A school-supplies brand sells online to teachers of pupils aged 8 and up. It needs a pneumatic tipper truck that each pupil builds and then works by hand, to learn how trapped air moves a load. Pushing a hand pump at the end of a hose raises the truck's body and tips out the load. Drawing the pump back lowers it. The body should stay where the pupil stops it, and the moving air parts must be visible.

Kits travel by post in thin parcels. They must survive stacking and arrive complete, because one missing or crushed part spoils a lesson. Pupils have school glue and tape, but no cutting tools. The truck is used indoors on dry tables and kept in shallow storage trays. It must line up with the brand's other construction sets, which use 5 mm rods in holes at 25 mm pitch.

| Item | Target or limit |
|---|---|
| Volume | 10,000 kits a year |
| Payload | 50 g, anywhere on the bed, all wheels staying on the table |
| Bed | at least 110 × 65 mm |
| Tipping angle | at least 25° |
| Time to raise | 3 s at most |
| Push on the pump | 20 N at most |
| Hose outside the truck | at least 150 mm |
| Truck, body down, without hose and pump | within 220 × 110 × 130 mm |
| Complete kit | 65 g at most |
| Packed, unbuilt | within 220 × 160 × 30 mm |
| Life | 200 lifts |
| Chassis holes | 25 mm pitch, for 5 mm rods |
| Toy safety | EN 71-1 |

## Design

**A truck that travels flat**

The parcel is 30 mm thick and the kit may weigh 65 g, so the structure should ship flat and be folded by the pupil. I compare 3 mm plywood with 0.5 mm card. The chassis needs a blank of about 175 × 125 mm. In plywood at 0.6 g/cm³ that is 39 g for one piece; in card at 0.7 g/cm³ it is under 8 g. Card wins, and folds supply the stiffness.

At 10,000 kits a year, steel-rule dies are justified. One stroke cuts the outline, punches the holes and presses the creases. A laser needs no die, but it leaves brown edges and the creases remain to be made. The die asks for one thickness per piece, straight creases and holes well away from folds. I place most holes 12.5 mm from cut edges and 13 mm from the outer face of a fold, with 1 mm outside radii.

**Air from two unequal syringes**

Needle-free syringes are clear, sealed and available in quantity, whereas moulding cylinders at this volume would need tools of our own. The lift syringe has a 13 mm bore and 45 mm of stroke, so it takes 133 mm² × 45 mm = 6.0 ml. A second one as the pump would displace only the same 6.0 ml and leave nothing to raise the pressure. The pump is therefore a 10 ml syringe with a 16 mm bore, drawn out 47 mm to hold 9.4 ml. About 10 mm of its travel compresses air, and another 30 mm raises the body.

The load at its worst is 50 g at the front of the bed: 0.49 N × 75 mm = 37 N mm about the hinge. With allowances for the body and for bending the card, I take 65 N mm. The syringe pushes about 84 mm from the hinge at the start and 79 mm at the top, so it must give 0.8 N. At 30 kPa it gives 133 mm² × 0.03 N/mm² = 4 N, less about 2 N of piston friction. That leaves 2 N.

**Where the lift syringe can stand**

Closed, the syringe needs 76 mm between the deck and whatever it lifts. It cannot stand under a bed that lies on a deck 38 mm above the table. Laying it flat would need a linkage with extra pivots in thin card. I stand it on the deck in front of the bed, where it pushes up under a small canopy on a tall front wall. Pupils can also see it there.

This moves the bed rearward. The floor is 125 mm long and overhangs the chassis by 49.5 mm. Moving the rear axle and hinge back one 25 mm square would halve the overhang, but the same stroke would then tip the body only 24°, below the target. I keep the short chassis and its hinge, and carry only the rear axle back by 25 mm, in plates outside the walls. In the walls themselves, it would let the tipped truck rock back under anything over about 20 g at the lip.

**A low hinge, so that the wall clears the barrel**

As the body rises, the canopy swings back by 57 mm, so the syringe has to lean with it. The obvious hinge is a crease at the deck's rear edge. With that, the barrel's finger flange would end about 2 mm inside the front wall. I lower the pivot to 25 mm above the table, and the body then draws back as it rises. At full stroke it tips 31°, the barrel leans 28.4°, and 1.4 mm remains between flange and wall. What hand folding takes from that gap has still to be worked out.

The pivot is a score in a card angle, along its row of holes. A pin would add loose parts and need bearings. Only the card below the score is glued to the chassis. A diagonal stay holds the corner above it square, so that bending happens at the score.

**Letting the syringe rock without coming loose**

The nozzle passes through a 5 × 6 mm slot in the deck. Above it, a collar of silicone hose spreads the thrust and gives the barrel a rear rim to rock on. Below, a second sleeve grips the tube on the nozzle. Its top is cut at 30°, more than the barrel leans, and its high point sits 0.1 mm under the deck beneath the collar's rear rim. It therefore holds the barrel down at every lean.

At the top, two card straps cross the thumb disc's rim, one on each side of the stem. They let suction pull the body down and allow the last 2.5° between plunger and canopy. Gluing the disc directly would rely on polypropylene, which takes glue poorly.

**Body, wheels and axles**

Two side angles and a cross angle form the tray. The cross angle's plain flat leg is the floor and closes the gap between the side angles. Braces tie the front corners. The front wall's foot turns under the floor, so an upward pull bears on the floor as well as on glue. Tapered side panels retain the load and steady the wall.

The axles are 5 mm beech dowels, sawn and chamfered, in 5.4 mm holes. At the front, corner tabs double the chassis walls to give 1 mm of bearing length. The rear axle runs behind the hinge, in two plates of 2 mm board glued outside the walls. They are only 12 mm high, so that the sides of the tipped body stay about 2 mm above them, and their other two holes line up with those in the wall.

The wheels are 50 mm discs of the same board, glued on with 3 mm to the wall or plate on each side. Each front wheel is two discs thick. The second pair puts 5.4 g at the front axle to hold the truck down, and school glue grips it better than a metal weight.

**Hose routing**

The hose is soft PVC, 3 mm inside and 4.5 mm outside. From the lift nozzle it makes a free loop under the deck, which absorbs the lean. Tape then holds it to the middle of the deck, so that a tug does not reach the nozzle. It leaves by the middle hole of the right wall. About 175 mm lies outside.

**Building and repair**

The pupil folds and glues the chassis, glues on the axle plates, then builds the body: cross angle, side angles, hinge, stay, braces, front wall and panels. The body is glued to the chassis by the hinge's lower half. The canopy, syringe, straps and collar go together on the table before joining the truck. Hose, sleeve and tape follow, then axles and wheels, and the pump last. Sleeves and hose arrive cut to length. Whether pupils of eight manage the folding and gluing is to be tried.

The pump pulls off for replacement. The hose follows once its tape is peeled away and the lower sleeve slid down. Changing the lift syringe also means cutting its two straps. Pupils have no tool for that, so the straps still need a fastening that opens by hand.

**Check against the brief**

- Volume: suits dies and bought syringes; not costed.
- Payload: met by calculation. Lifting has 2 N available against 0.8 N. Stability is hardest at the tail. With the rear axle in the chassis walls and single front discs, the empty truck at full tip would resist with an estimated 1,260 g mm about the rear wheels. A 50 g load in mid-bed would take 790 g mm, but at the lip, 63 mm behind that axle, anything over about 20 g would rock the truck back until the tail met the table 11 mm below. The plates bring the lip to 38 mm behind the axle. There, 50 g × 38 mm = 1,900 g mm meets about 1,260 + 39 g × 25 mm + 5.4 g × 125 mm = 2,910 g mm, where 39 g is the truck without pump, hose, rear wheels and second front discs. Without those discs the margin would be under a fifth, too thin for an estimate. A load centred 13 mm above the floor, as taken in mid-bed, needs 50 g × 44 mm = 2,200 g mm at the lip, still under 2,910.
- Bed: met, about 124 × 74 mm.
- Angle: met, 31°. Whether a given load slides out is to be tested.
- Time: 45 mm at 25 mm/s is 1.8 s; to be tested with pupils.
- Push: met by calculation while the body is free to rise. With the pump charged to its full 59 mm, pressure reaches 0.73 bar: 201 mm² × 0.073 N/mm² = 14.7 N, plus up to 3 N of friction.
- Hose: met, about 175 mm.
- Size: met, 187.5 × 94 × 115 mm.
- Mass: not yet shown. The estimate is 62 g: 44 g of card and board, 3 g of axles and 15 g of bought parts. That is only 3 g under the limit, so the real card density and any printed instructions must enter the sum before release.
- Parcel: met. The largest blank is 175 × 125 mm, and a 19 mm syringe flange under at most 7 mm of card makes 26 mm. Crushing in a stack is to be tested. How each kit is checked for missing parts is not settled yet.
- Life: to be tested; the scored hinge decides it.
- Holes: pitch and size met, at 25 mm and 5.4 mm, but not all stay free. The nozzle slot takes one deck position, the hose one side hole and the front axle two. The wheels half cover four more side holes, and the taped hose blocks the middle deck hole. The stay partly covers the three at the rear, and the rear axle crosses 9 mm behind them. With the body down, its floor also lies over nine deck holes. Whether the free ones suffice for the other sets is a question for the buyer.
- EN 71-1: to be tested.
- Holding a position: relies on 1 to 3 N of piston friction against 0.8 N; to be tested.
- Lowering: open. Against 2 N of friction the air must fall to about 0.85 of atmospheric pressure. With 2.1 ml in the hose, the pump must then come out (11.5 ml ÷ 0.85 − 2.1 ml) ÷ 201 mm² = 57 mm, of 59 mm available. At 3 N it would run out before the empty body is down. Friction must be measured and the 47 mm charge reduced to suit.

The other weak spot is the canopy crease, which has no gussets. If a child holds the body down and pushes hard, the crease and its glue carry the full thrust. That load must be worked out and tested, and gussets added if the crease can't take it.

design.py (build123d, millimetres) builds the pieces and their assembly, and ends with product, the parts list, where each made piece names the folder of its shop programs. Its other words: bodies: what moves as one, the first standing still; joins: how the copies of a body hold; joints: a tree, each at 0 in the pose drawn; holds_by: the pair that keeps a setting, or hand, or load; flexible: thin and springy; stops: copies that meet at the end of a range; loops: pins that close a linkage; rolls: how it runs on the floor; order: each copy with the way it comes from, and how far; show: about six seconds of the product at work; along: threaded on before the wire is fixed; tube: a soft hose that may be pinched shut; flexes: a piece that bends as the hinge; bends: pressed aside as the other moves; in_place: wound, tied or threaded where it sits; carries: the load of its use; yearly: how many are made in a year; spec: the ratings, loads, sizes and flows of such a product; drives: what moves each axis; tools: tool points with their payload.

FILE: design.py
"""Pneumatic tipper truck of punched card. +x is forward; the origin is on the floor under the middle of the chassis."""
import cmath
import math
from collections import namedtuple

from build123d import *


# Punched card
GRID = 25
MARGIN = GRID / 2  # hole to cut edge
HOLE_D = 5.4  # runs free on the 5 mm dowel, with the die 0.2 under and the dowel 0.1 over
CARD = 0.5
FOLD_R = CARD  # inside a crease
FOLD_OUT = FOLD_R + CARD
FOLD_MID = FOLD_R + CARD / 2
TO_FOLD = MARGIN + CARD  # hole to the outer face beyond a crease
LEG = TO_FOLD + MARGIN
ACROSS = 3  # holes across the truck
ALONG = 5  # holes along the chassis, and along the body
STRIP_W = ACROSS * GRID

# Wheels and axles
WHEEL_D = 50
WHEEL_T = 2
WHEEL_BORE = 5.1  # leaves room for glue
WHEEL_GAP = 3  # to the chassis wall or the axle plate: the axle floats this far each way, until a wheel meets it
AXLE_D = 5
AXLE_L = 94
AXLE_CHAMFER = 0.5  # lead-in
AXLE_X = (ALONG - 1) * GRID / 2
REAR_AXLE_X = -AXLE_X - GRID  # behind the hinge, so that a load at the tipped body's lip does not rock the truck back
AXLE_PLATE_T = WHEEL_T  # the same board
AXLE_PLATE_H = 12  # low enough to stay under the sides of the tipped body
AXLE_PLATE_HOLES = 3  # the rear axle's, and two over the chassis wall's
AXLE_Z = WHEEL_D / 2

# Chassis
HALF_L = AXLE_X + TO_FOLD
HALF_W = (ACROSS - 1) * GRID / 2 + TO_FOLD
DECK_Z = AXLE_Z + TO_FOLD
INSIDE_Y = HALF_W - CARD
GLUE_LINE = 0.05
TAB_Y = INSIDE_Y - GLUE_LINE  # the corner tabs lie inside the long walls
TAB_DROP = 3  # deck to the top of a corner tab: the die cuts the corner slit 3 wide
WHEEL_Y = HALF_W + WHEEL_GAP
REAR_WHEEL_Y = WHEEL_Y + AXLE_PLATE_T  # flush with the second discs of the front wheels
NOZZLE_SLOT_W, NOZZLE_SLOT_RUN = 5, 1  # the deck's hole under the lift syringe runs forward, so that the nozzle can lean in it

# Tipping body
FRONT_X = TO_FOLD  # the body's first holes stand over the middle of the deck
REAR_X = -(ALONG - 1) * GRID - MARGIN
UNDER_Z = DECK_Z + CARD  # underside of the floor, over the wall's foot and the hinge's upper leaf
FLOOR_Z = UNDER_Z + CARD
ROW_Z = FLOOR_Z + TO_FOLD  # lowest row of holes
RIM_Z = ROW_Z + MARGIN
WALL_ROWS = 3
TOP_Z = ROW_Z + (WALL_ROWS - 1) * GRID + MARGIN
HINGE_HOLE_X = -3 * GRID  # the hinge's upper leaf lies under the body's fourth holes
HINGE_Z = AXLE_Z  # the hanging leaf is scored along its row of holes; pivoted this low, the body draws back from the barrel as it rises
STAY_LEG, STAY_TAB = 6.5, 6  # across the hinge angle's corner
BRACE_H = 24  # inside the front corners
BED_L = FRONT_X - CARD - REAR_X
PANEL_FRONT_H = TOP_Z - RIM_Z
PANEL_REAR_H = 25
PANEL_LAND = 2  # level top beside the crease
PANEL_TAB = 8  # glue tabs
PAYLOAD_KG = 0.05

# Folded angles: length; for each of the two legs its outside length and its rows of holes; the holes along the crease
Angle = namedtuple("Angle", "start end flat flat_rows upright upright_rows columns")


def grid(count):
    return [(k - (count - 1) / 2) * GRID for k in range(count)]


def punched_angle(flat_rows, upright_rows, start=-STRIP_W / 2, end=STRIP_W / 2, columns=grid(ACROSS)):
    return Angle(start, end, flat_rows[-1] + MARGIN, flat_rows, upright_rows[-1] + MARGIN, upright_rows, columns)


SIDE_ANGLE = punched_angle([TO_FOLD], [TO_FOLD], REAR_X, FRONT_X - CARD - FOLD_OUT, [-k * GRID for k in range(ALONG)])
CROSS_ANGLE = punched_angle([FRONT_X - CARD], [ROW_Z - UNDER_Z])._replace(flat=BED_L, flat_rows=[])  # its flat leg runs to the tail as a plain floor
HINGE_ANGLE = punched_angle([-HALF_L - HINGE_HOLE_X], [UNDER_Z - HINGE_Z])
CORNER_BRACE = punched_angle([FRONT_X - 2 * CARD], [TO_FOLD - CARD], -BRACE_H / 2, BRACE_H / 2, [0])
FRONT_WALL = punched_angle([FRONT_X], [ROW_Z - DECK_Z + k * GRID for k in range(WALL_ROWS)])
CANOPY = punched_angle([TO_FOLD], [TO_FOLD])

# Syringes. Along each, 0 is the start of the scale and the plunger is drawn out toward +z.
Syringe = namedtuple("Syringe", "outer bore length cone hub cuff offset flange_l flange_w scale_ml tick_ml scale_at rib_w neck_w taper stem disc_d")
LIFT = Syringe(outer=14, bore=13, length=55.5, cone=2.5, hub=6, cuff=4, offset=0, flange_l=22, flange_w=16,
               scale_ml=6, tick_ml=0.2, scale_at=-25, rib_w=11.6, neck_w=8, taper=20, stem=70.3, disc_d=15)
HAND = Syringe(outer=17.3, bore=16, length=69.5, cone=3.5, hub=5, cuff=5, offset=4.5, flange_l=31, flange_w=19,
               scale_ml=10, tick_ml=0.5, scale_at=175, rib_w=14.2, neck_w=9.6, taper=30, stem=85.5, disc_d=17.5)
LUER_TIP_D = 4  # Luer slip cone, ISO 80369-7
LUER_TAPER = 0.06
LUER_L = 9
LUER_BORE = 2
HUB_D = 4.8  # the nozzle's root
FLANGE_T = 1.5
BEAD_H = 0.3  # keeps the plunger in the barrel
BEAD_L = 1.2
BEAD_DEPTH = 5  # inside the mouth
TICK_W = 0.5
TICK_DEPTH = 0.2
TICK_ARCS = (90, 40)  # degrees round the barrel: whole millilitres, and those between
PISTON_L = 4.5
PISTON_LIP = 1.4
PISTON_WAIST = 0.5
PISTON_TIP_D = 2
KNOB_D, KNOB_NECK_D, KNOB_L = 7, 4.5, 1.5  # the piston snaps over it
PLATE_T = 1  # behind the piston
RIB_T = 1.1
DISC_T = 1.4
DISC_EDGE = 0.5

LIFT_X = GRID
LIFT_Z = DECK_Z + LIFT.hub
DECK_HOLES = [(x, y) for x in grid(ALONG) for y in grid(ACROSS) if (x, y) != (LIFT_X, 0)]
HAND_AT = (52, -154.5, HAND.flange_w / 2)
HAND_HEADING = 43.5
HAND_STROKE = 47  # as drawn out
LIFT_STROKE, HAND_FULL = (s.length - BEAD_DEPTH - PLATE_T - PISTON_L for s in (LIFT, HAND))  # to the bead

# The lift barrel's pivot: two sleeves of 4 x 8 hose, stretched on its nozzle, hold the deck between them
COLLAR_D, COLLAR_L = 8.4, 3.6  # over the deck, up to the barrel's shoulder
KEEPER_D, KEEPER_L = 8.9, 8.4  # under the deck, over the end of the air tube
KEEPER_SLANT = 30  # its top falls toward the front by more than the barrel leans

# Two straps hold the thumb disc under the canopy, one on each side of the stem
STRAP_W, STRAP_SPAN, STRAP_FOOT = 6, 12.5, 10
STRAP_DROP = DISC_T + 0.8  # room for the disc to rock, from 0.7 degrees one way to 2.5 the other
STRAP_GAP = LIFT.neck_w + 0.8

# The three pivots of the lift: the hinge's score, the collar's rear rim and the thumb disc's rear rim
TIP_AT = [-HALF_L - CARD / 2, 0, HINGE_Z]
LEAN_AT = [LIFT_X - COLLAR_D / 2, 0, DECK_Z]
DISC_AT = [LIFT_X - LIFT.disc_d / 2 + DISC_EDGE, 0, LIFT_Z + LIFT.stem - DISC_EDGE]
LIFT_SPEED = 25
WORK_BAR = 0.3
SEAL_FRICTION = 2  # newtons
TIP_TORQUE = 65  # N mm: the body, the payload at the front of its floor, and the crease
AIR_TAKE_UP = 10  # hand travel that only compresses the air

# Air tube
TUBE_D = 4.5
TUBE_BORE = 3
CUFF_D = 5.6  # stretched over a nozzle, by the length of that syringe's cuff
CUFF_RUN = 1
CUFF_GRIP = 0.15  # tube and sleeves are stretched by about 1 mm; they are drawn stretched, this far into the nozzle
TAPE_T = 0.1  # two plies of film; the single ply of the stuck ends is drawn as thick
TAPE_W, TAPE_FOOT = 12, 10
TAPE_Z = DECK_Z - CARD - TUBE_D / 2  # the tube's axis, where it is taped against the middle of the deck
TUBE_DROP, TUBE_BEND = 12, 14  # its first turn under the deck
TUBE_SLACK = [((12, 34, 1), TUBE_BEND), ((0, 18, TAPE_Z), TUBE_BEND)]  # corners and radii of a free loop to the left, which takes up the barrel's lean
TUBE_EXIT = [((0, -12, TAPE_Z), 20), ((0, -30, AXLE_Z), 20)]  # from the tape down to the side wall's hole
TUBE_LOOP = [((0, -53, AXLE_Z), 60), ((-29, -119, 20), 80), ((7, -167, 14), 32)]  # corners and radii
TUBE_LEAD, TUBE_LEAD_BEND = 15, 20  # up to the hand nozzle

LIFT_PLACE = Location((LIFT_X, 0, LIFT_Z), (0, 0, 90))
HAND_PLACE = Location(HAND_AT, (0, 0, HAND_HEADING)) * Rot(0, 90, 0) * Rot(0, 0, 90)


def area(syringe):
    return math.pi * syringe.bore**2 / 4


def raised(stroke):
    """The body's tip and the barrel's lean, in degrees, at a stroke of the lift plunger."""
    hinge, foot, disc = (complex(x, z) for x, _, z in (TIP_AT, LEAN_AT, DISC_AT))
    base, arm, ram = foot - hinge, disc - hinge, disc - foot + stroke * 1j
    tip = math.acos((abs(base) ** 2 + abs(arm) ** 2 - abs(ram) ** 2) / (2 * abs(base) * abs(arm))) - cmath.phase(arm / base)
    lean = cmath.phase((arm * cmath.rect(1, tip) - base) / ram)
    return math.degrees(tip), math.degrees(lean)


def angle_section(flat, upright):
    """A crease in section: the outer corner at the origin, one leg along x and the other along y."""
    with BuildSketch(mode=Mode.PRIVATE) as section:
        Polygon((0, 0), (flat, 0), (flat, CARD), (CARD, CARD), (CARD, upright), (0, upright), align=None)
        fillet(section.vertices().sort_by_distance((0, 0, 0))[0], FOLD_OUT)
        fillet(section.vertices().sort_by_distance((CARD, CARD, 0))[0], FOLD_R)
    return section.sketch


def channel_section(half, depth):
    """Two creases in section: the back lies on the x axis, the legs run toward -y."""
    with BuildSketch(mode=Mode.PRIVATE) as section:
        with Locations((0, -depth)):
            RectangleRounded(2 * half, 2 * depth, FOLD_OUT)
            RectangleRounded(2 * (half - CARD), 2 * (depth - CARD), FOLD_R, mode=Mode.SUBTRACT)
            Rectangle(2 * half, depth, align=(Align.CENTER, Align.MAX), mode=Mode.SUBTRACT)
    return section.sketch


def folded_angle(angle):
    """The crease runs along x; one leg lies on z = 0, the other stands on y = 0."""
    with BuildPart() as part:
        extrude(Plane.YZ.offset(angle.start) * angle_section(angle.flat, angle.upright), angle.end - angle.start, dir=(1, 0, 0))
        if angle.flat_rows:
            with BuildSketch():
                with Locations([(x, y) for x in angle.columns for y in angle.flat_rows]):
                    Circle(HOLE_D / 2)
            extrude(amount=CARD, mode=Mode.SUBTRACT)
        with BuildSketch(Plane.XZ):
            with Locations([(x, z) for x in angle.columns for z in angle.upright_rows]):
                Circle(HOLE_D / 2)
        extrude(amount=-CARD, mode=Mode.SUBTRACT)
    return part.part


def folded_strip(corners, width):
    """Plain card with its creases along x; the corners (y, z) lie in the middle of its thickness, and its first leg on z = 0."""
    with BuildPart() as part:
        with BuildSketch(Plane.YZ):
            with BuildLine():
                FilletPolyline(*corners, radius=FOLD_MID)
            trace(line_width=CARD)
        extrude(amount=width / 2, both=True)
    return part.part


def make_chassis():
    """An upturned tray from one blank of 5 x 7 holes, its corner tabs glued inside the long walls; the origin is the middle of the deck's top."""
    with BuildPart() as part:
        # Deck and long walls
        extrude(Plane.YZ * channel_section(HALF_W, LEG), HALF_L - FOLD_OUT, both=True)
        # End walls
        extrude(Plane.XZ * channel_section(HALF_L, LEG), TAB_Y - FOLD_OUT, both=True)
        # Corner tabs, turned in from the end walls
        for way in (1, -1):
            end = Plane((way * HALF_L, 0, -LEG), x_dir=(0, -way, 0), z_dir=(0, 0, 1))
            extrude(end * channel_section(TAB_Y, LEG), LEG - TAB_DROP, dir=(0, 0, 1))
        with BuildSketch():
            with Locations(DECK_HOLES):
                Circle(HOLE_D / 2)
            with Locations((LIFT_X + NOZZLE_SLOT_RUN / 2, 0)):
                SlotCenterToCenter(NOZZLE_SLOT_RUN, NOZZLE_SLOT_W)
        extrude(amount=-CARD, mode=Mode.SUBTRACT)
        for plane, count, reach in ((Plane.XZ, ALONG, HALF_W), (Plane.YZ, ACROSS, HALF_L)):
            with BuildSketch(plane):
                with Locations([(u, -TO_FOLD) for u in grid(count)]):
                    Circle(HOLE_D / 2)
            extrude(amount=reach, both=True, mode=Mode.SUBTRACT)
    return part.part


def make_side_angle():
    return folded_angle(SIDE_ANGLE)


def make_cross_angle():
    return folded_angle(CROSS_ANGLE)


def make_hinge_angle():
    # The score along the hanging leaf's holes lies flat while the body is down and is not drawn
    return folded_angle(HINGE_ANGLE)


STAY_CORNERS = [(-STAY_LEG - STAY_TAB, CARD / 2), (-STAY_LEG, CARD / 2), (-CARD / 2, STAY_LEG), (-CARD / 2, STAY_LEG + STAY_TAB)]


def make_hinge_stay():
    """Glued across the inside of the hinge angle, down to its score, so that the angle bends only there."""
    return folded_strip(STAY_CORNERS, STRIP_W)


def make_corner_brace():
    return folded_angle(CORNER_BRACE)


def make_front_wall():
    return folded_angle(FRONT_WALL)


def make_canopy():
    return folded_angle(CANOPY)


# The left panel's face, x up and y rearward; its lower tab starts behind the corner brace
PANEL_TAB_START = CORNER_BRACE.flat + 2 * CARD
PANEL_OUTLINE = [(PANEL_FRONT_H, PANEL_LAND), (PANEL_REAR_H, BED_L), (-PANEL_TAB, BED_L), (-PANEL_TAB, PANEL_TAB_START + PANEL_TAB), (0, PANEL_TAB_START), (0, PANEL_LAND)]


def make_left_panel():
    """The tapered side; it is glued inside the side angle and the front wall."""
    with BuildPart() as part:
        # Front tab, with its crease
        extrude(Plane.YZ * angle_section(PANEL_LAND, PANEL_TAB), PANEL_FRONT_H, dir=(1, 0, 0))
        with BuildSketch():
            Polygon(*PANEL_OUTLINE, align=None)
        extrude(amount=CARD)
    return part.part


def make_right_panel():
    with BuildPart() as part:
        add(mirror(make_left_panel(), Plane.YZ, mode=Mode.PRIVATE))
    return part.part


def make_wheel():
    with BuildPart() as part:
        with BuildSketch():
            Circle(WHEEL_D / 2)
            Circle(WHEEL_BORE / 2, mode=Mode.SUBTRACT)
        extrude(amount=WHEEL_T)
    return part.part


def make_axle_plate():
    """Glued outside the chassis wall, it carries the rear axle behind the hinge."""
    with BuildPart() as part:
        with BuildSketch():
            SlotCenterToCenter((AXLE_PLATE_HOLES - 1) * GRID, AXLE_PLATE_H)
            with Locations([(x, 0) for x in grid(AXLE_PLATE_HOLES)]):
                Circle(HOLE_D / 2, mode=Mode.SUBTRACT)
        extrude(amount=AXLE_PLATE_T)
    return part.part


def make_axle():
    with BuildPart() as part:
        Cylinder(AXLE_D / 2, AXLE_L)
        chamfer(part.edges().filter_by(GeomType.CIRCLE), AXLE_CHAMFER)
    return part.part


def luer_r(from_tip):
    return (LUER_TIP_D + LUER_TAPER * from_tip) / 2


def nozzle_tip(syringe):
    return Vector(0, -syringe.offset, -syringe.hub - LUER_L)


def barrel(s):
    """The finger flange is long in x; an offset nozzle lies toward -y."""
    r, wall, tip = s.bore / 2, (s.outer - s.bore) / 2, nozzle_tip(s)
    with BuildPart() as part:
        with BuildSketch(Plane.XZ):
            Polygon((0, -s.cone - wall), (PISTON_TIP_D / 2, -s.cone - wall), (r + wall, -wall), (r + wall, s.length), (0, s.length), align=None)
        revolve(axis=Axis.Z)
        with BuildSketch(Plane.XY.offset(s.length)):
            SlotOverall(s.flange_l, s.flange_w)
        extrude(amount=-FLANGE_T)
        # Hub and Luer cone
        with BuildSketch(Plane.XZ.offset(s.offset)):
            Polygon((0, tip.Z), (luer_r(0), tip.Z), (luer_r(LUER_L), -s.hub), (HUB_D / 2, -s.hub), (HUB_D / 2, 0), (0, 0), align=None)
        revolve(axis=Axis(tip, (0, 0, 1)))
        # Bore, with the retaining bead inside its mouth
        bead = s.length - BEAD_DEPTH
        with BuildSketch(Plane.XZ):
            Polygon((0, -s.cone), (PISTON_TIP_D / 2, -s.cone), (r, 0), (r, bead), (r - BEAD_H, bead), (r, bead + BEAD_L), (r, s.length), (0, s.length), align=None)
        revolve(axis=Axis.Z, mode=Mode.SUBTRACT)
        with BuildSketch(Plane(tip)):
            Circle(LUER_BORE / 2)
        extrude(amount=-tip.Z, mode=Mode.SUBTRACT)
        # Scale
        ticks = range(round(s.scale_ml / s.tick_ml) + 1)
        for whole, arc in zip((True, False), TICK_ARCS):
            with BuildSketch(Plane.XZ.rotated((0, 0, s.scale_at - arc))):
                with Locations([(r + wall, k * s.tick_ml * 1000 / area(s)) for k in ticks if (round(k * s.tick_ml, 1) % 1 == 0) == whole]):
                    Rectangle(2 * TICK_DEPTH, TICK_W)
            revolve(axis=Axis.Z, revolution_arc=arc, mode=Mode.SUBTRACT)
    return part.part


def knob_outline():
    """Half the section of the plunger's knob, and of the piston's socket."""
    neck = PISTON_L - KNOB_L
    return [(KNOB_NECK_D / 2, PISTON_L), (KNOB_NECK_D / 2, neck), (KNOB_D / 2, neck), (KNOB_D / 2, neck - KNOB_L / 2), (KNOB_NECK_D / 2, neck - KNOB_L), (0, neck - KNOB_L)]


def piston(s):
    """A rubber cone with two sealing lips."""
    r, waist = s.bore / 2, s.bore / 2 - PISTON_WAIST
    with BuildPart() as part:
        with BuildSketch(Plane.XZ):
            Polygon((0, -s.cone), (PISTON_TIP_D / 2, -s.cone), (r, 0), (r, PISTON_LIP), (waist, PISTON_LIP + PISTON_WAIST), (waist, PISTON_L - PISTON_LIP - PISTON_WAIST),
                    (r, PISTON_L - PISTON_LIP), (r, PISTON_L), *knob_outline(), align=None)
        revolve(axis=Axis.Z)
    return part.part


def plunger(s):
    """Knob, back plate, four ribs that taper toward the thumb, and the thumb disc."""
    plate, disc = PISTON_L + PLATE_T, s.stem - DISC_T
    plate_r = (s.bore - BEAD_H) / 2
    with BuildPart() as part:
        with BuildSketch(Plane.XZ):
            Polygon((0, plate), (plate_r, plate), (plate_r, PISTON_L), *knob_outline(), align=None)
        revolve(axis=Axis.Z)
        edge = [(s.rib_w / 2, plate), (s.rib_w / 2, disc - s.taper), (s.neck_w / 2, disc)]
        for plane in (Plane.XZ, Plane.YZ):
            with BuildSketch(plane):
                Polygon(*edge, *[(-u, z) for u, z in reversed(edge)], align=None)
            extrude(amount=RIB_T / 2, both=True)
        with BuildSketch(Plane.XY.offset(disc)):
            Circle(s.disc_d / 2)
        extrude(amount=DISC_T)
        fillet(part.edges().filter_by(GeomType.CIRCLE).group_by(SortBy.RADIUS)[-1], DISC_EDGE)
    return part.part


def make_lift_barrel():
    return barrel(LIFT)


def make_lift_piston():
    return piston(LIFT)


def make_lift_plunger():
    return plunger(LIFT)


def make_hand_barrel():
    return barrel(HAND)


def make_hand_piston():
    return piston(HAND)


def make_hand_plunger():
    return plunger(HAND)


def on_syringe(place, point):
    return (place * Location(point)).position


NOZZLES = [Plane(place * Location(nozzle_tip(s))) for place, s in ((LIFT_PLACE, LIFT), (HAND_PLACE, HAND))]


def tube_path():
    """From the lift nozzle in a slack loop up to the deck, through the side wall, and in a wide loop to the hand nozzle."""
    start, end = (nozzle.offset(-CUFF_RUN) for nozzle in NOZZLES)
    turns = [(start.offset(-TUBE_DROP).origin, TUBE_BEND), *TUBE_SLACK, *TUBE_EXIT, *TUBE_LOOP, (end.offset(-TUBE_LEAD).origin, TUBE_LEAD_BEND)]
    corners = [start.origin, *(Vector(corner) for corner, _ in turns), end.origin]
    here = start.origin
    with BuildLine(mode=Mode.PRIVATE) as path:
        for before, corner, after, (_, radius) in zip(corners, corners[1:], corners[2:], turns):
            way_in, way_out = (corner - before).normalized(), (after - corner).normalized()
            reach = radius * math.tan(math.radians(way_in.get_angle(way_out)) / 2)
            Line(here, corner - way_in * reach)
            here = corner + way_out * reach
            TangentArc(corner - way_in * reach, here, tangent=way_in)
        Line(here, end.origin)
    return path.wire()


def make_tube():
    """As it lies in the truck, each end stretched over its Luer cone."""
    path = tube_path()
    with BuildPart() as part:
        with BuildSketch(NOZZLES[0].offset(-CUFF_RUN)):
            Circle(TUBE_D / 2)
            Circle(TUBE_BORE / 2, mode=Mode.SUBTRACT)
        sweep(path=path)
        for nozzle, s in zip(NOZZLES, (LIFT, HAND)):
            with BuildSketch(Plane(nozzle.origin, x_dir=nozzle.x_dir, z_dir=-nozzle.y_dir)):
                Polygon((TUBE_BORE / 2, -CUFF_RUN), (TUBE_D / 2, -CUFF_RUN), (CUFF_D / 2, 0), (CUFF_D / 2, s.cuff), (luer_r(s.cuff) - CUFF_GRIP, s.cuff), (luer_r(0) - CUFF_GRIP, 0), align=None)
            revolve(axis=Axis(nozzle.origin, nozzle.z_dir))
    return part.part


def make_tape():
    """A saddle over the tube, whose axis is y; both ends are stuck under the deck."""
    r, rise = TUBE_D / 2, DECK_Z - CARD - TAPE_Z
    with BuildPart() as part:
        with BuildSketch(Plane.XZ):
            Circle(r + TAPE_T)
            Rectangle(2 * (r + TAPE_T), rise, align=(Align.CENTER, Align.MIN))
            with Locations((0, rise)):
                Rectangle(2 * (r + TAPE_FOOT), TAPE_T, align=(Align.CENTER, Align.MAX))
            Circle(r, mode=Mode.SUBTRACT)
            Rectangle(2 * r, rise + TAPE_T, align=(Align.CENTER, Align.MIN), mode=Mode.SUBTRACT)
        extrude(amount=TAPE_W / 2, both=True)
    return part.part


def make_barrel_collar():
    """It spreads the thrust on the deck, and the barrel rocks on its rear rim."""
    with BuildPart() as part:
        with BuildSketch():
            Circle(COLLAR_D / 2)
            Circle(HUB_D / 2 - CUFF_GRIP, mode=Mode.SUBTRACT)
        extrude(amount=COLLAR_L)
    return part.part


def make_barrel_keeper():
    """It grips the air tube's end and the cone above it; z = 0 is the nozzle's tip. Its point meets the deck right under
    the collar's rear rim, so it holds the barrel down at every lean."""
    r = KEEPER_D / 2
    with BuildPart() as part:
        with BuildSketch(Plane.XZ):
            Polygon((CUFF_D / 2, 0), (r, 0), (r, KEEPER_L), (luer_r(KEEPER_L) - CUFF_GRIP, KEEPER_L), (luer_r(LIFT.cuff) - CUFF_GRIP, LIFT.cuff), (CUFF_D / 2, LIFT.cuff), align=None)
        revolve(axis=Axis.Z)
        split(bisect_by=Plane(Location((-r, 0, KEEPER_L), (0, KEEPER_SLANT, 0))), keep=Keep.BOTTOM)
    return part.part


STRAP_HALF = [(STRAP_SPAN / 2, STRAP_DROP + CARD / 2), (STRAP_SPAN / 2 + STRAP_DROP, CARD / 2), (STRAP_SPAN / 2 + STRAP_DROP + STRAP_FOOT, CARD / 2)]
STRAP_CORNERS = [(-y, z) for y, z in reversed(STRAP_HALF)] + STRAP_HALF


def make_disc_strap():
    """A bridge of card over the thumb disc's rim, both feet glued under the canopy. The pair pulls the body down; and as
    the disc can only rock a little in it, the plunger keeps the canopy's crease from opening."""
    return folded_strip(STRAP_CORNERS, STRAP_W)


def folded_at(corner, flat, upright):
    """Puts an angle's outer corner at a point, its two legs pointing the ways given."""
    return Location(Plane(corner, x_dir=Vector(flat).cross(Vector(upright)), z_dir=upright))


FORWARD, BACK, LEFT, RIGHT, UP, DOWN = [1, 0, 0], [-1, 0, 0], [0, 1, 0], [0, -1, 0], [0, 0, 1], [0, 0, -1]

if __name__ == "__main__":
    side_angle, corner_brace, disc_strap, wheel, axle = make_side_angle(), make_corner_brace(), make_disc_strap(), make_wheel(), make_axle()
    axle_plate = make_axle_plate()
    drawn_out = HAND_PLACE * Location((0, 0, HAND_STROKE))
    assembly = Compound(children=[
        Location((0, 0, DECK_Z)) * make_chassis(),  # Chassis-1
        folded_at((0, -HALF_W, FLOOR_Z), LEFT, UP) * side_angle,  # Side angle-1
        folded_at((0, HALF_W, FLOOR_Z), UP, RIGHT) * side_angle,  # Side angle-2
        folded_at((FRONT_X - CARD, 0, UNDER_Z), BACK, UP) * make_cross_angle(),  # Cross angle-1
        folded_at((-HALF_L, 0, UNDER_Z), BACK, DOWN) * make_hinge_angle(),  # Hinge angle-1
        folded_at((-HALF_L - CARD, 0, UNDER_Z - CARD), FORWARD, DOWN) * make_hinge_stay(),  # Hinge stay-1
        folded_at((FRONT_X - 2 * CARD, -INSIDE_Y, ROW_Z), BACK, LEFT) * corner_brace,  # Corner brace-1
        folded_at((FRONT_X - 2 * CARD, INSIDE_Y, ROW_Z), BACK, RIGHT) * corner_brace,  # Corner brace-2
        folded_at((FRONT_X, 0, DECK_Z), BACK, UP) * make_front_wall(),  # Front wall-1
        folded_at((FRONT_X, 0, TOP_Z + CARD), FORWARD, DOWN) * make_canopy(),  # Canopy-1
        folded_at((FRONT_X - CARD, INSIDE_Y, RIM_Z), BACK, RIGHT) * make_left_panel(),  # Left panel-1
        folded_at((FRONT_X - CARD, -INSIDE_Y, RIM_Z), BACK, LEFT) * make_right_panel(),  # Right panel-1
        *[Location((REAR_AXLE_X + (AXLE_PLATE_HOLES - 1) * GRID / 2, side * HALF_W, AXLE_Z), (-side * 90, 0, 0)) * axle_plate for side in (-1, 1)],  # Axle plate
        *[Location((x, 0, AXLE_Z), (90, 0, 0)) * axle for x in (AXLE_X, REAR_AXLE_X)],  # Axle
        *[Location((x, side * y, AXLE_Z), (-side * 90, 0, 0)) * wheel for x, y in ((AXLE_X, WHEEL_Y), (REAR_AXLE_X, REAR_WHEEL_Y), (AXLE_X, WHEEL_Y + WHEEL_T)) for side in (-1, 1)],  # Wheel
        LIFT_PLACE * make_lift_barrel(),  # Lift barrel-1
        LIFT_PLACE * make_lift_piston(),  # Lift piston-1
        LIFT_PLACE * make_lift_plunger(),  # Lift plunger-1
        Location((LIFT_X, 0, DECK_Z)) * make_barrel_collar(),  # Barrel collar-1
        Location(NOZZLES[0].origin) * make_barrel_keeper(),  # Barrel keeper-1
        *[folded_at((LIFT_X + side * (STRAP_GAP + STRAP_W) / 2, 0, TOP_Z), LEFT, DOWN) * disc_strap for side in (-1, 1)],  # Disc strap
        HAND_PLACE * make_hand_barrel(),  # Hand barrel-1
        drawn_out * make_hand_piston(),  # Hand piston-1
        drawn_out * make_hand_plunger(),  # Hand plunger-1
        Location() * make_tube(),  # Tube-1
        Location((0, 0, TAPE_Z)) * make_tape(),  # Tape-1
    ])

# The stroke ends on the syringe's own bead, with the barrel and its flange still over 1 mm from the front wall
FULL_TIP, FULL_LEAN = (math.ceil(10 * angle) / 10 for angle in raised(LIFT_STROKE))
PUMP_TRAVEL = round(AIR_TAKE_UP + LIFT_STROKE * area(LIFT) / area(HAND))
TUBE_AIR = tube_path().length * math.pi * TUBE_BORE**2 / 4
# Hand plunger home and lift plunger on its bead: charged as drawn, and charged to the hand syringe's own bead
FULL_BAR, MOST_BAR = (round((charge * area(HAND) + TUBE_AIR) / (LIFT_STROKE * area(LIFT) + TUBE_AIR) - 1, 2) for charge in (HAND_STROKE, HAND_FULL))
LIFT_RATED, LIFT_PEAK = (round(area(LIFT) * bar / 10 - SEAL_FRICTION, 1) for bar in (WORK_BAR, FULL_BAR))
LIFT_SYRINGE = "syringe 5 ml, Luer slip, used as an air cylinder"
HAND_SYRINGE = "syringe 10 ml, offset Luer slip, used as an air pump"
SLEEVE = {"material": "silicone", "finish": "clear"}
WHITE_CARD = {"material": "card", "finish": "white card"}
YELLOW_CARD = {"material": "card", "finish": "#f8e71c card"}  # white card, coloured on its outer face only

product = {
    "name": "Pneumatic card tipper truck",
    "yearly": 10000,
    "pieces": {
        "Chassis": {"folder": "chassis", **WHITE_CARD},
        "Side angle": {"folder": "side_angle", **WHITE_CARD},
        "Cross angle": {"folder": "cross_angle", **WHITE_CARD},
        "Hinge angle": {"folder": "hinge_angle", **WHITE_CARD, "flexible": True},
        "Hinge stay": {"folder": "hinge_stay", **WHITE_CARD},
        "Corner brace": {"folder": "corner_brace", **WHITE_CARD},
        "Front wall": {"folder": "front_wall", **WHITE_CARD},
        "Canopy": {"folder": "canopy", **WHITE_CARD},
        "Disc strap": {"folder": "disc_strap", **WHITE_CARD},
        "Left panel": {"folder": "left_panel", **YELLOW_CARD},
        "Right panel": {"folder": "right_panel", **YELLOW_CARD},
        "Wheel": {"folder": "wheel", "material": "card", "finish": "#10479e card"},  # brown board, coloured on its outer face only
        "Axle": {"folder": "axle", "material": "beech", "finish": "beech"},
        "Axle plate": {"folder": "axle_plate", "material": "card", "finish": "#10479e card"},  # the wheels' board
        "Lift barrel": {"bought": LIFT_SYRINGE, "material": "PP", "finish": "clear", "grams": 1.8},
        "Lift piston": {"bought": LIFT_SYRINGE, "material": "rubber", "finish": "black rubber", "grams": 0.6},
        "Lift plunger": {"bought": LIFT_SYRINGE, "material": "PP", "finish": "#dcdade plastic", "grams": 1.6},
        "Hand barrel": {"bought": HAND_SYRINGE, "material": "PP", "finish": "clear", "grams": 3.1},
        "Hand piston": {"bought": HAND_SYRINGE, "material": "rubber", "finish": "black rubber", "grams": 1.2},
        "Hand plunger": {"bought": HAND_SYRINGE, "material": "PP", "finish": "#dcdade plastic", "grams": 2.7},
        "Tube": {"bought": "soft PVC hose 3 x 4.5, cut to length", "material": "soft PVC", "finish": "clear", "tube": TUBE_D, "flexible": True, "grams": 3.5},
        "Tape": {"bought": "clear adhesive tape 12 mm", "material": "PET", "finish": "clear", "flexible": True, "grams": 0.1},
        "Barrel collar": {"bought": "silicone hose 4 x 8, cut square", **SLEEVE, "grams": 0.2},
        "Barrel keeper": {"bought": f"silicone hose 4 x 8, one end cut at {KEEPER_SLANT} degrees", **SLEEVE, "grams": 0.3},
    },
    "bodies": {
        "chassis": ["Chassis-1", "Axle plate-1", "Axle plate-2", "Tube-1", "Tape-1", "Hand barrel-1"],  # the hand syringe lies loose on the end of its tube
        "front wheels": ["Axle-1", "Wheel-1", "Wheel-2", "Wheel-5", "Wheel-6"],  # two discs on each side, as weight against tipping back
        "rear wheels": ["Axle-2", "Wheel-3", "Wheel-4"],
        "tipper": ["Side angle-1", "Side angle-2", "Cross angle-1", "Hinge angle-1", "Hinge stay-1", "Corner brace-1", "Corner brace-2", "Front wall-1", "Canopy-1",
                   "Left panel-1", "Right panel-1", "Disc strap-1", "Disc strap-2"],
        "lift barrel": ["Lift barrel-1", "Barrel collar-1", "Barrel keeper-1"],
        "lift plunger": ["Lift plunger-1", "Lift piston-1"],
        "hand plunger": ["Hand plunger-1", "Hand piston-1"],
    },
    "joins": [
        *[[f"Side angle-{k}", other, "glue"] for k in (1, 2) for other in ("Cross angle-1", f"Corner brace-{k}")],
        *[[f"Corner brace-{k}", "Cross angle-1", "glue"] for k in (1, 2)],
        ["Hinge angle-1", "Cross angle-1", "glue"],
        ["Hinge stay-1", "Hinge angle-1", "glue"],
        ["Hinge angle-1", "Chassis-1", "glue"],  # the hanging leaf, below its score only
        ["Front wall-1", "Cross angle-1", "glue"],
        ["Canopy-1", "Front wall-1", "glue"],
        ["Right panel-1", "Side angle-1", "glue"],
        ["Left panel-1", "Side angle-2", "glue"],
        ["Right panel-1", "Front wall-1", "glue"],
        ["Left panel-1", "Front wall-1", "glue"],
        *[[f"Wheel-{k}", f"Axle-{(k + 1) // 2}", "glue"] for k in (1, 2, 3, 4)],
        *[[f"Wheel-{k + 4}", other, "glue"] for k in (1, 2) for other in ("Axle-1", f"Wheel-{k}")],
        *[[f"Axle plate-{k}", "Chassis-1", "glue"] for k in (1, 2)],
        *[[f"Disc strap-{k}", "Canopy-1", "glue"] for k in (1, 2)],
        ["Barrel collar-1", "Lift barrel-1", "press"],
        ["Barrel keeper-1", "Lift barrel-1", "press"],
        ["Tube-1", "Hand barrel-1", "press"],  # stretched over the Luer cone, which seals it
        ["Tape-1", "Chassis-1", "glue"],
        ["Tape-1", "Tube-1", "glue"],
    ],
    "joints": [
        {"name": "front axle", "type": "hinge", "on": "chassis", "moves": "front wheels", "at": [AXLE_X, 0, AXLE_Z], "axis": LEFT},
        {"name": "rear axle", "type": "hinge", "on": "chassis", "moves": "rear wheels", "at": [REAR_AXLE_X, 0, AXLE_Z], "axis": LEFT},
        # The body has no upper stop of its own: the lift stroke ends its travel
        {"name": "tip", "type": "hinge", "on": "chassis", "moves": "tipper", "at": TIP_AT, "axis": RIGHT, "range": [0, FULL_TIP], "flexes": "Hinge angle-1"},
        # The barrel rocks between its collar and its keeper, with its nozzle in the deck's slot; it follows the body
        {"name": "lean", "type": "hinge", "on": "chassis", "moves": "lift barrel", "at": LEAN_AT, "axis": RIGHT, "range": [0, FULL_LEAN]},
        {"name": "lift", "type": "slide", "on": "lift barrel", "moves": "lift plunger", "at": [LIFT_X, 0, LIFT_Z], "axis": UP, "range": [0, LIFT_STROKE]},
        {"name": "pump", "type": "slide", "on": "chassis", "moves": "hand plunger", "at": list(HAND_AT), "axis": list(-NOZZLES[1].z_dir), "range": [HAND_STROKE - HAND_FULL, HAND_STROKE], "holds_by": ["Hand piston-1", "Hand barrel-1"]},
    ],
    # The thumb disc rocks on its rear rim, between the canopy and the straps
    "loops": [{"between": ["lift plunger", "tipper"], "at": DISC_AT, "axis": RIGHT}],
    "stops": [{"joint": "tip", "at": 0, "between": ["Front wall-1", "Chassis-1"]}, {"joint": "lift", "at": LIFT_STROKE, "between": ["Lift plunger-1", "Lift barrel-1"]}],
    "carries": [{"on": ["Cross angle-1"], "newtons": 10 * PAYLOAD_KG}],
    "bends": [["Tube-1", "Lift barrel-1"]],
    # The only supply is the thumb on the hand plunger: one closed volume of air runs from its barrel through the tube to the lift barrel.
    # Once the pressure has risen, the lift plunger moves 1.5 times as far as the hand plunger; piston friction holds the body at any angle.
    "drives": [{"joint": "lift", "by": ["Lift barrel-1", "Lift plunger-1"], "rated": LIFT_RATED, "peak": LIFT_PEAK, "speed": LIFT_SPEED}],
    "tools": [{"on": "Cross angle-1", "at": [-2 * GRID, 0, ROW_Z], "payload_kg": PAYLOAD_KG}],
    "rolls": {"along": FORWARD, "wheels": [["front axle", "Wheel-1"], ["rear axle", "Wheel-3"]]},
    "order": [
        {"put": ["Chassis-1"]},
        {"put": ["Axle plate-1"], "from": RIGHT, "travel": 20},
        {"put": ["Axle plate-2"], "from": LEFT, "travel": 20},
        {"group": "body", "steps": [
            {"put": ["Cross angle-1"]},
            {"put": ["Side angle-1", "Side angle-2"], "from": UP, "travel": 30},
            {"put": ["Hinge angle-1"], "from": DOWN, "travel": 10},
            {"put": ["Hinge stay-1"], "from": [-1, 0, -1], "travel": 30},
            {"put": ["Corner brace-1", "Corner brace-2"], "from": UP, "travel": 30},
            {"put": ["Front wall-1"], "from": FORWARD, "travel": 30},
            {"put": ["Left panel-1", "Right panel-1"], "from": UP, "travel": 60},
        ]},
        {"put": ["@body"], "from": UP, "travel": 30},
        {"group": "ram", "steps": [
            {"put": ["Canopy-1"]},
            {"put": ["Lift barrel-1", "Lift piston-1", "Lift plunger-1"], "from": DOWN, "travel": 30},
            {"put": ["Disc strap-1", "Disc strap-2"], "path": [[0, 0, -STRAP_DROP], [0, 60, 0]]},
            {"put": ["Barrel collar-1"], "from": DOWN, "travel": 15},
        ]},
        {"put": ["@ram"], "from": UP, "travel": 90},
        {"put": ["Tube-1"], "in_place": "threaded"},
        {"put": ["Barrel keeper-1"], "along": "Tube-1"},
        {"put": ["Tape-1"], "from": DOWN, "travel": 30},
        {"put": ["Axle-1", "Axle-2"], "from": LEFT, "travel": 90},
        {"put": ["Wheel-1", "Wheel-3"], "from": RIGHT, "travel": 10},
        {"put": ["Wheel-2", "Wheel-4"], "from": LEFT, "travel": 10},
        {"put": ["Wheel-5"], "from": RIGHT, "travel": 10},
        {"put": ["Wheel-6"], "from": LEFT, "travel": 10},
        {"put": ["Hand barrel-1", "Hand piston-1", "Hand plunger-1"], "from": list(NOZZLES[1].z_dir), "travel": 15},
    ],
    "show": [
        {"move": {"roll": -60}, "seconds": 1},
        {"move": {"pump": AIR_TAKE_UP}, "seconds": 0.4},
        {"move": {"pump": PUMP_TRAVEL, "lift": LIFT_STROKE}, "seconds": 1.8},
        {"move": {"pump": PUMP_TRAVEL - 2 * AIR_TAKE_UP}, "seconds": 0.5},
        {"move": {"pump": -AIR_TAKE_UP, "lift": 0}, "seconds": 1.8},
        {"move": {"pump": 0, "roll": 0}, "seconds": 1},
    ],
    "spec": {
        "grams": 62,
        "flows": [{"of": "air", "bar": MOST_BAR, "in": list(on_syringe(HAND_PLACE, (0, 0, HAND_STROKE / 2))), "out": list(on_syringe(LIFT_PLACE, (0, 0, -LIFT.hub))), "bore": LUER_BORE}],
        "work": [{"drive": "lift", "by": "fluid", "out": "tip", "travel": FULL_TIP, "newtons": TIP_TORQUE, "rated": LIFT_RATED}],
    },
}
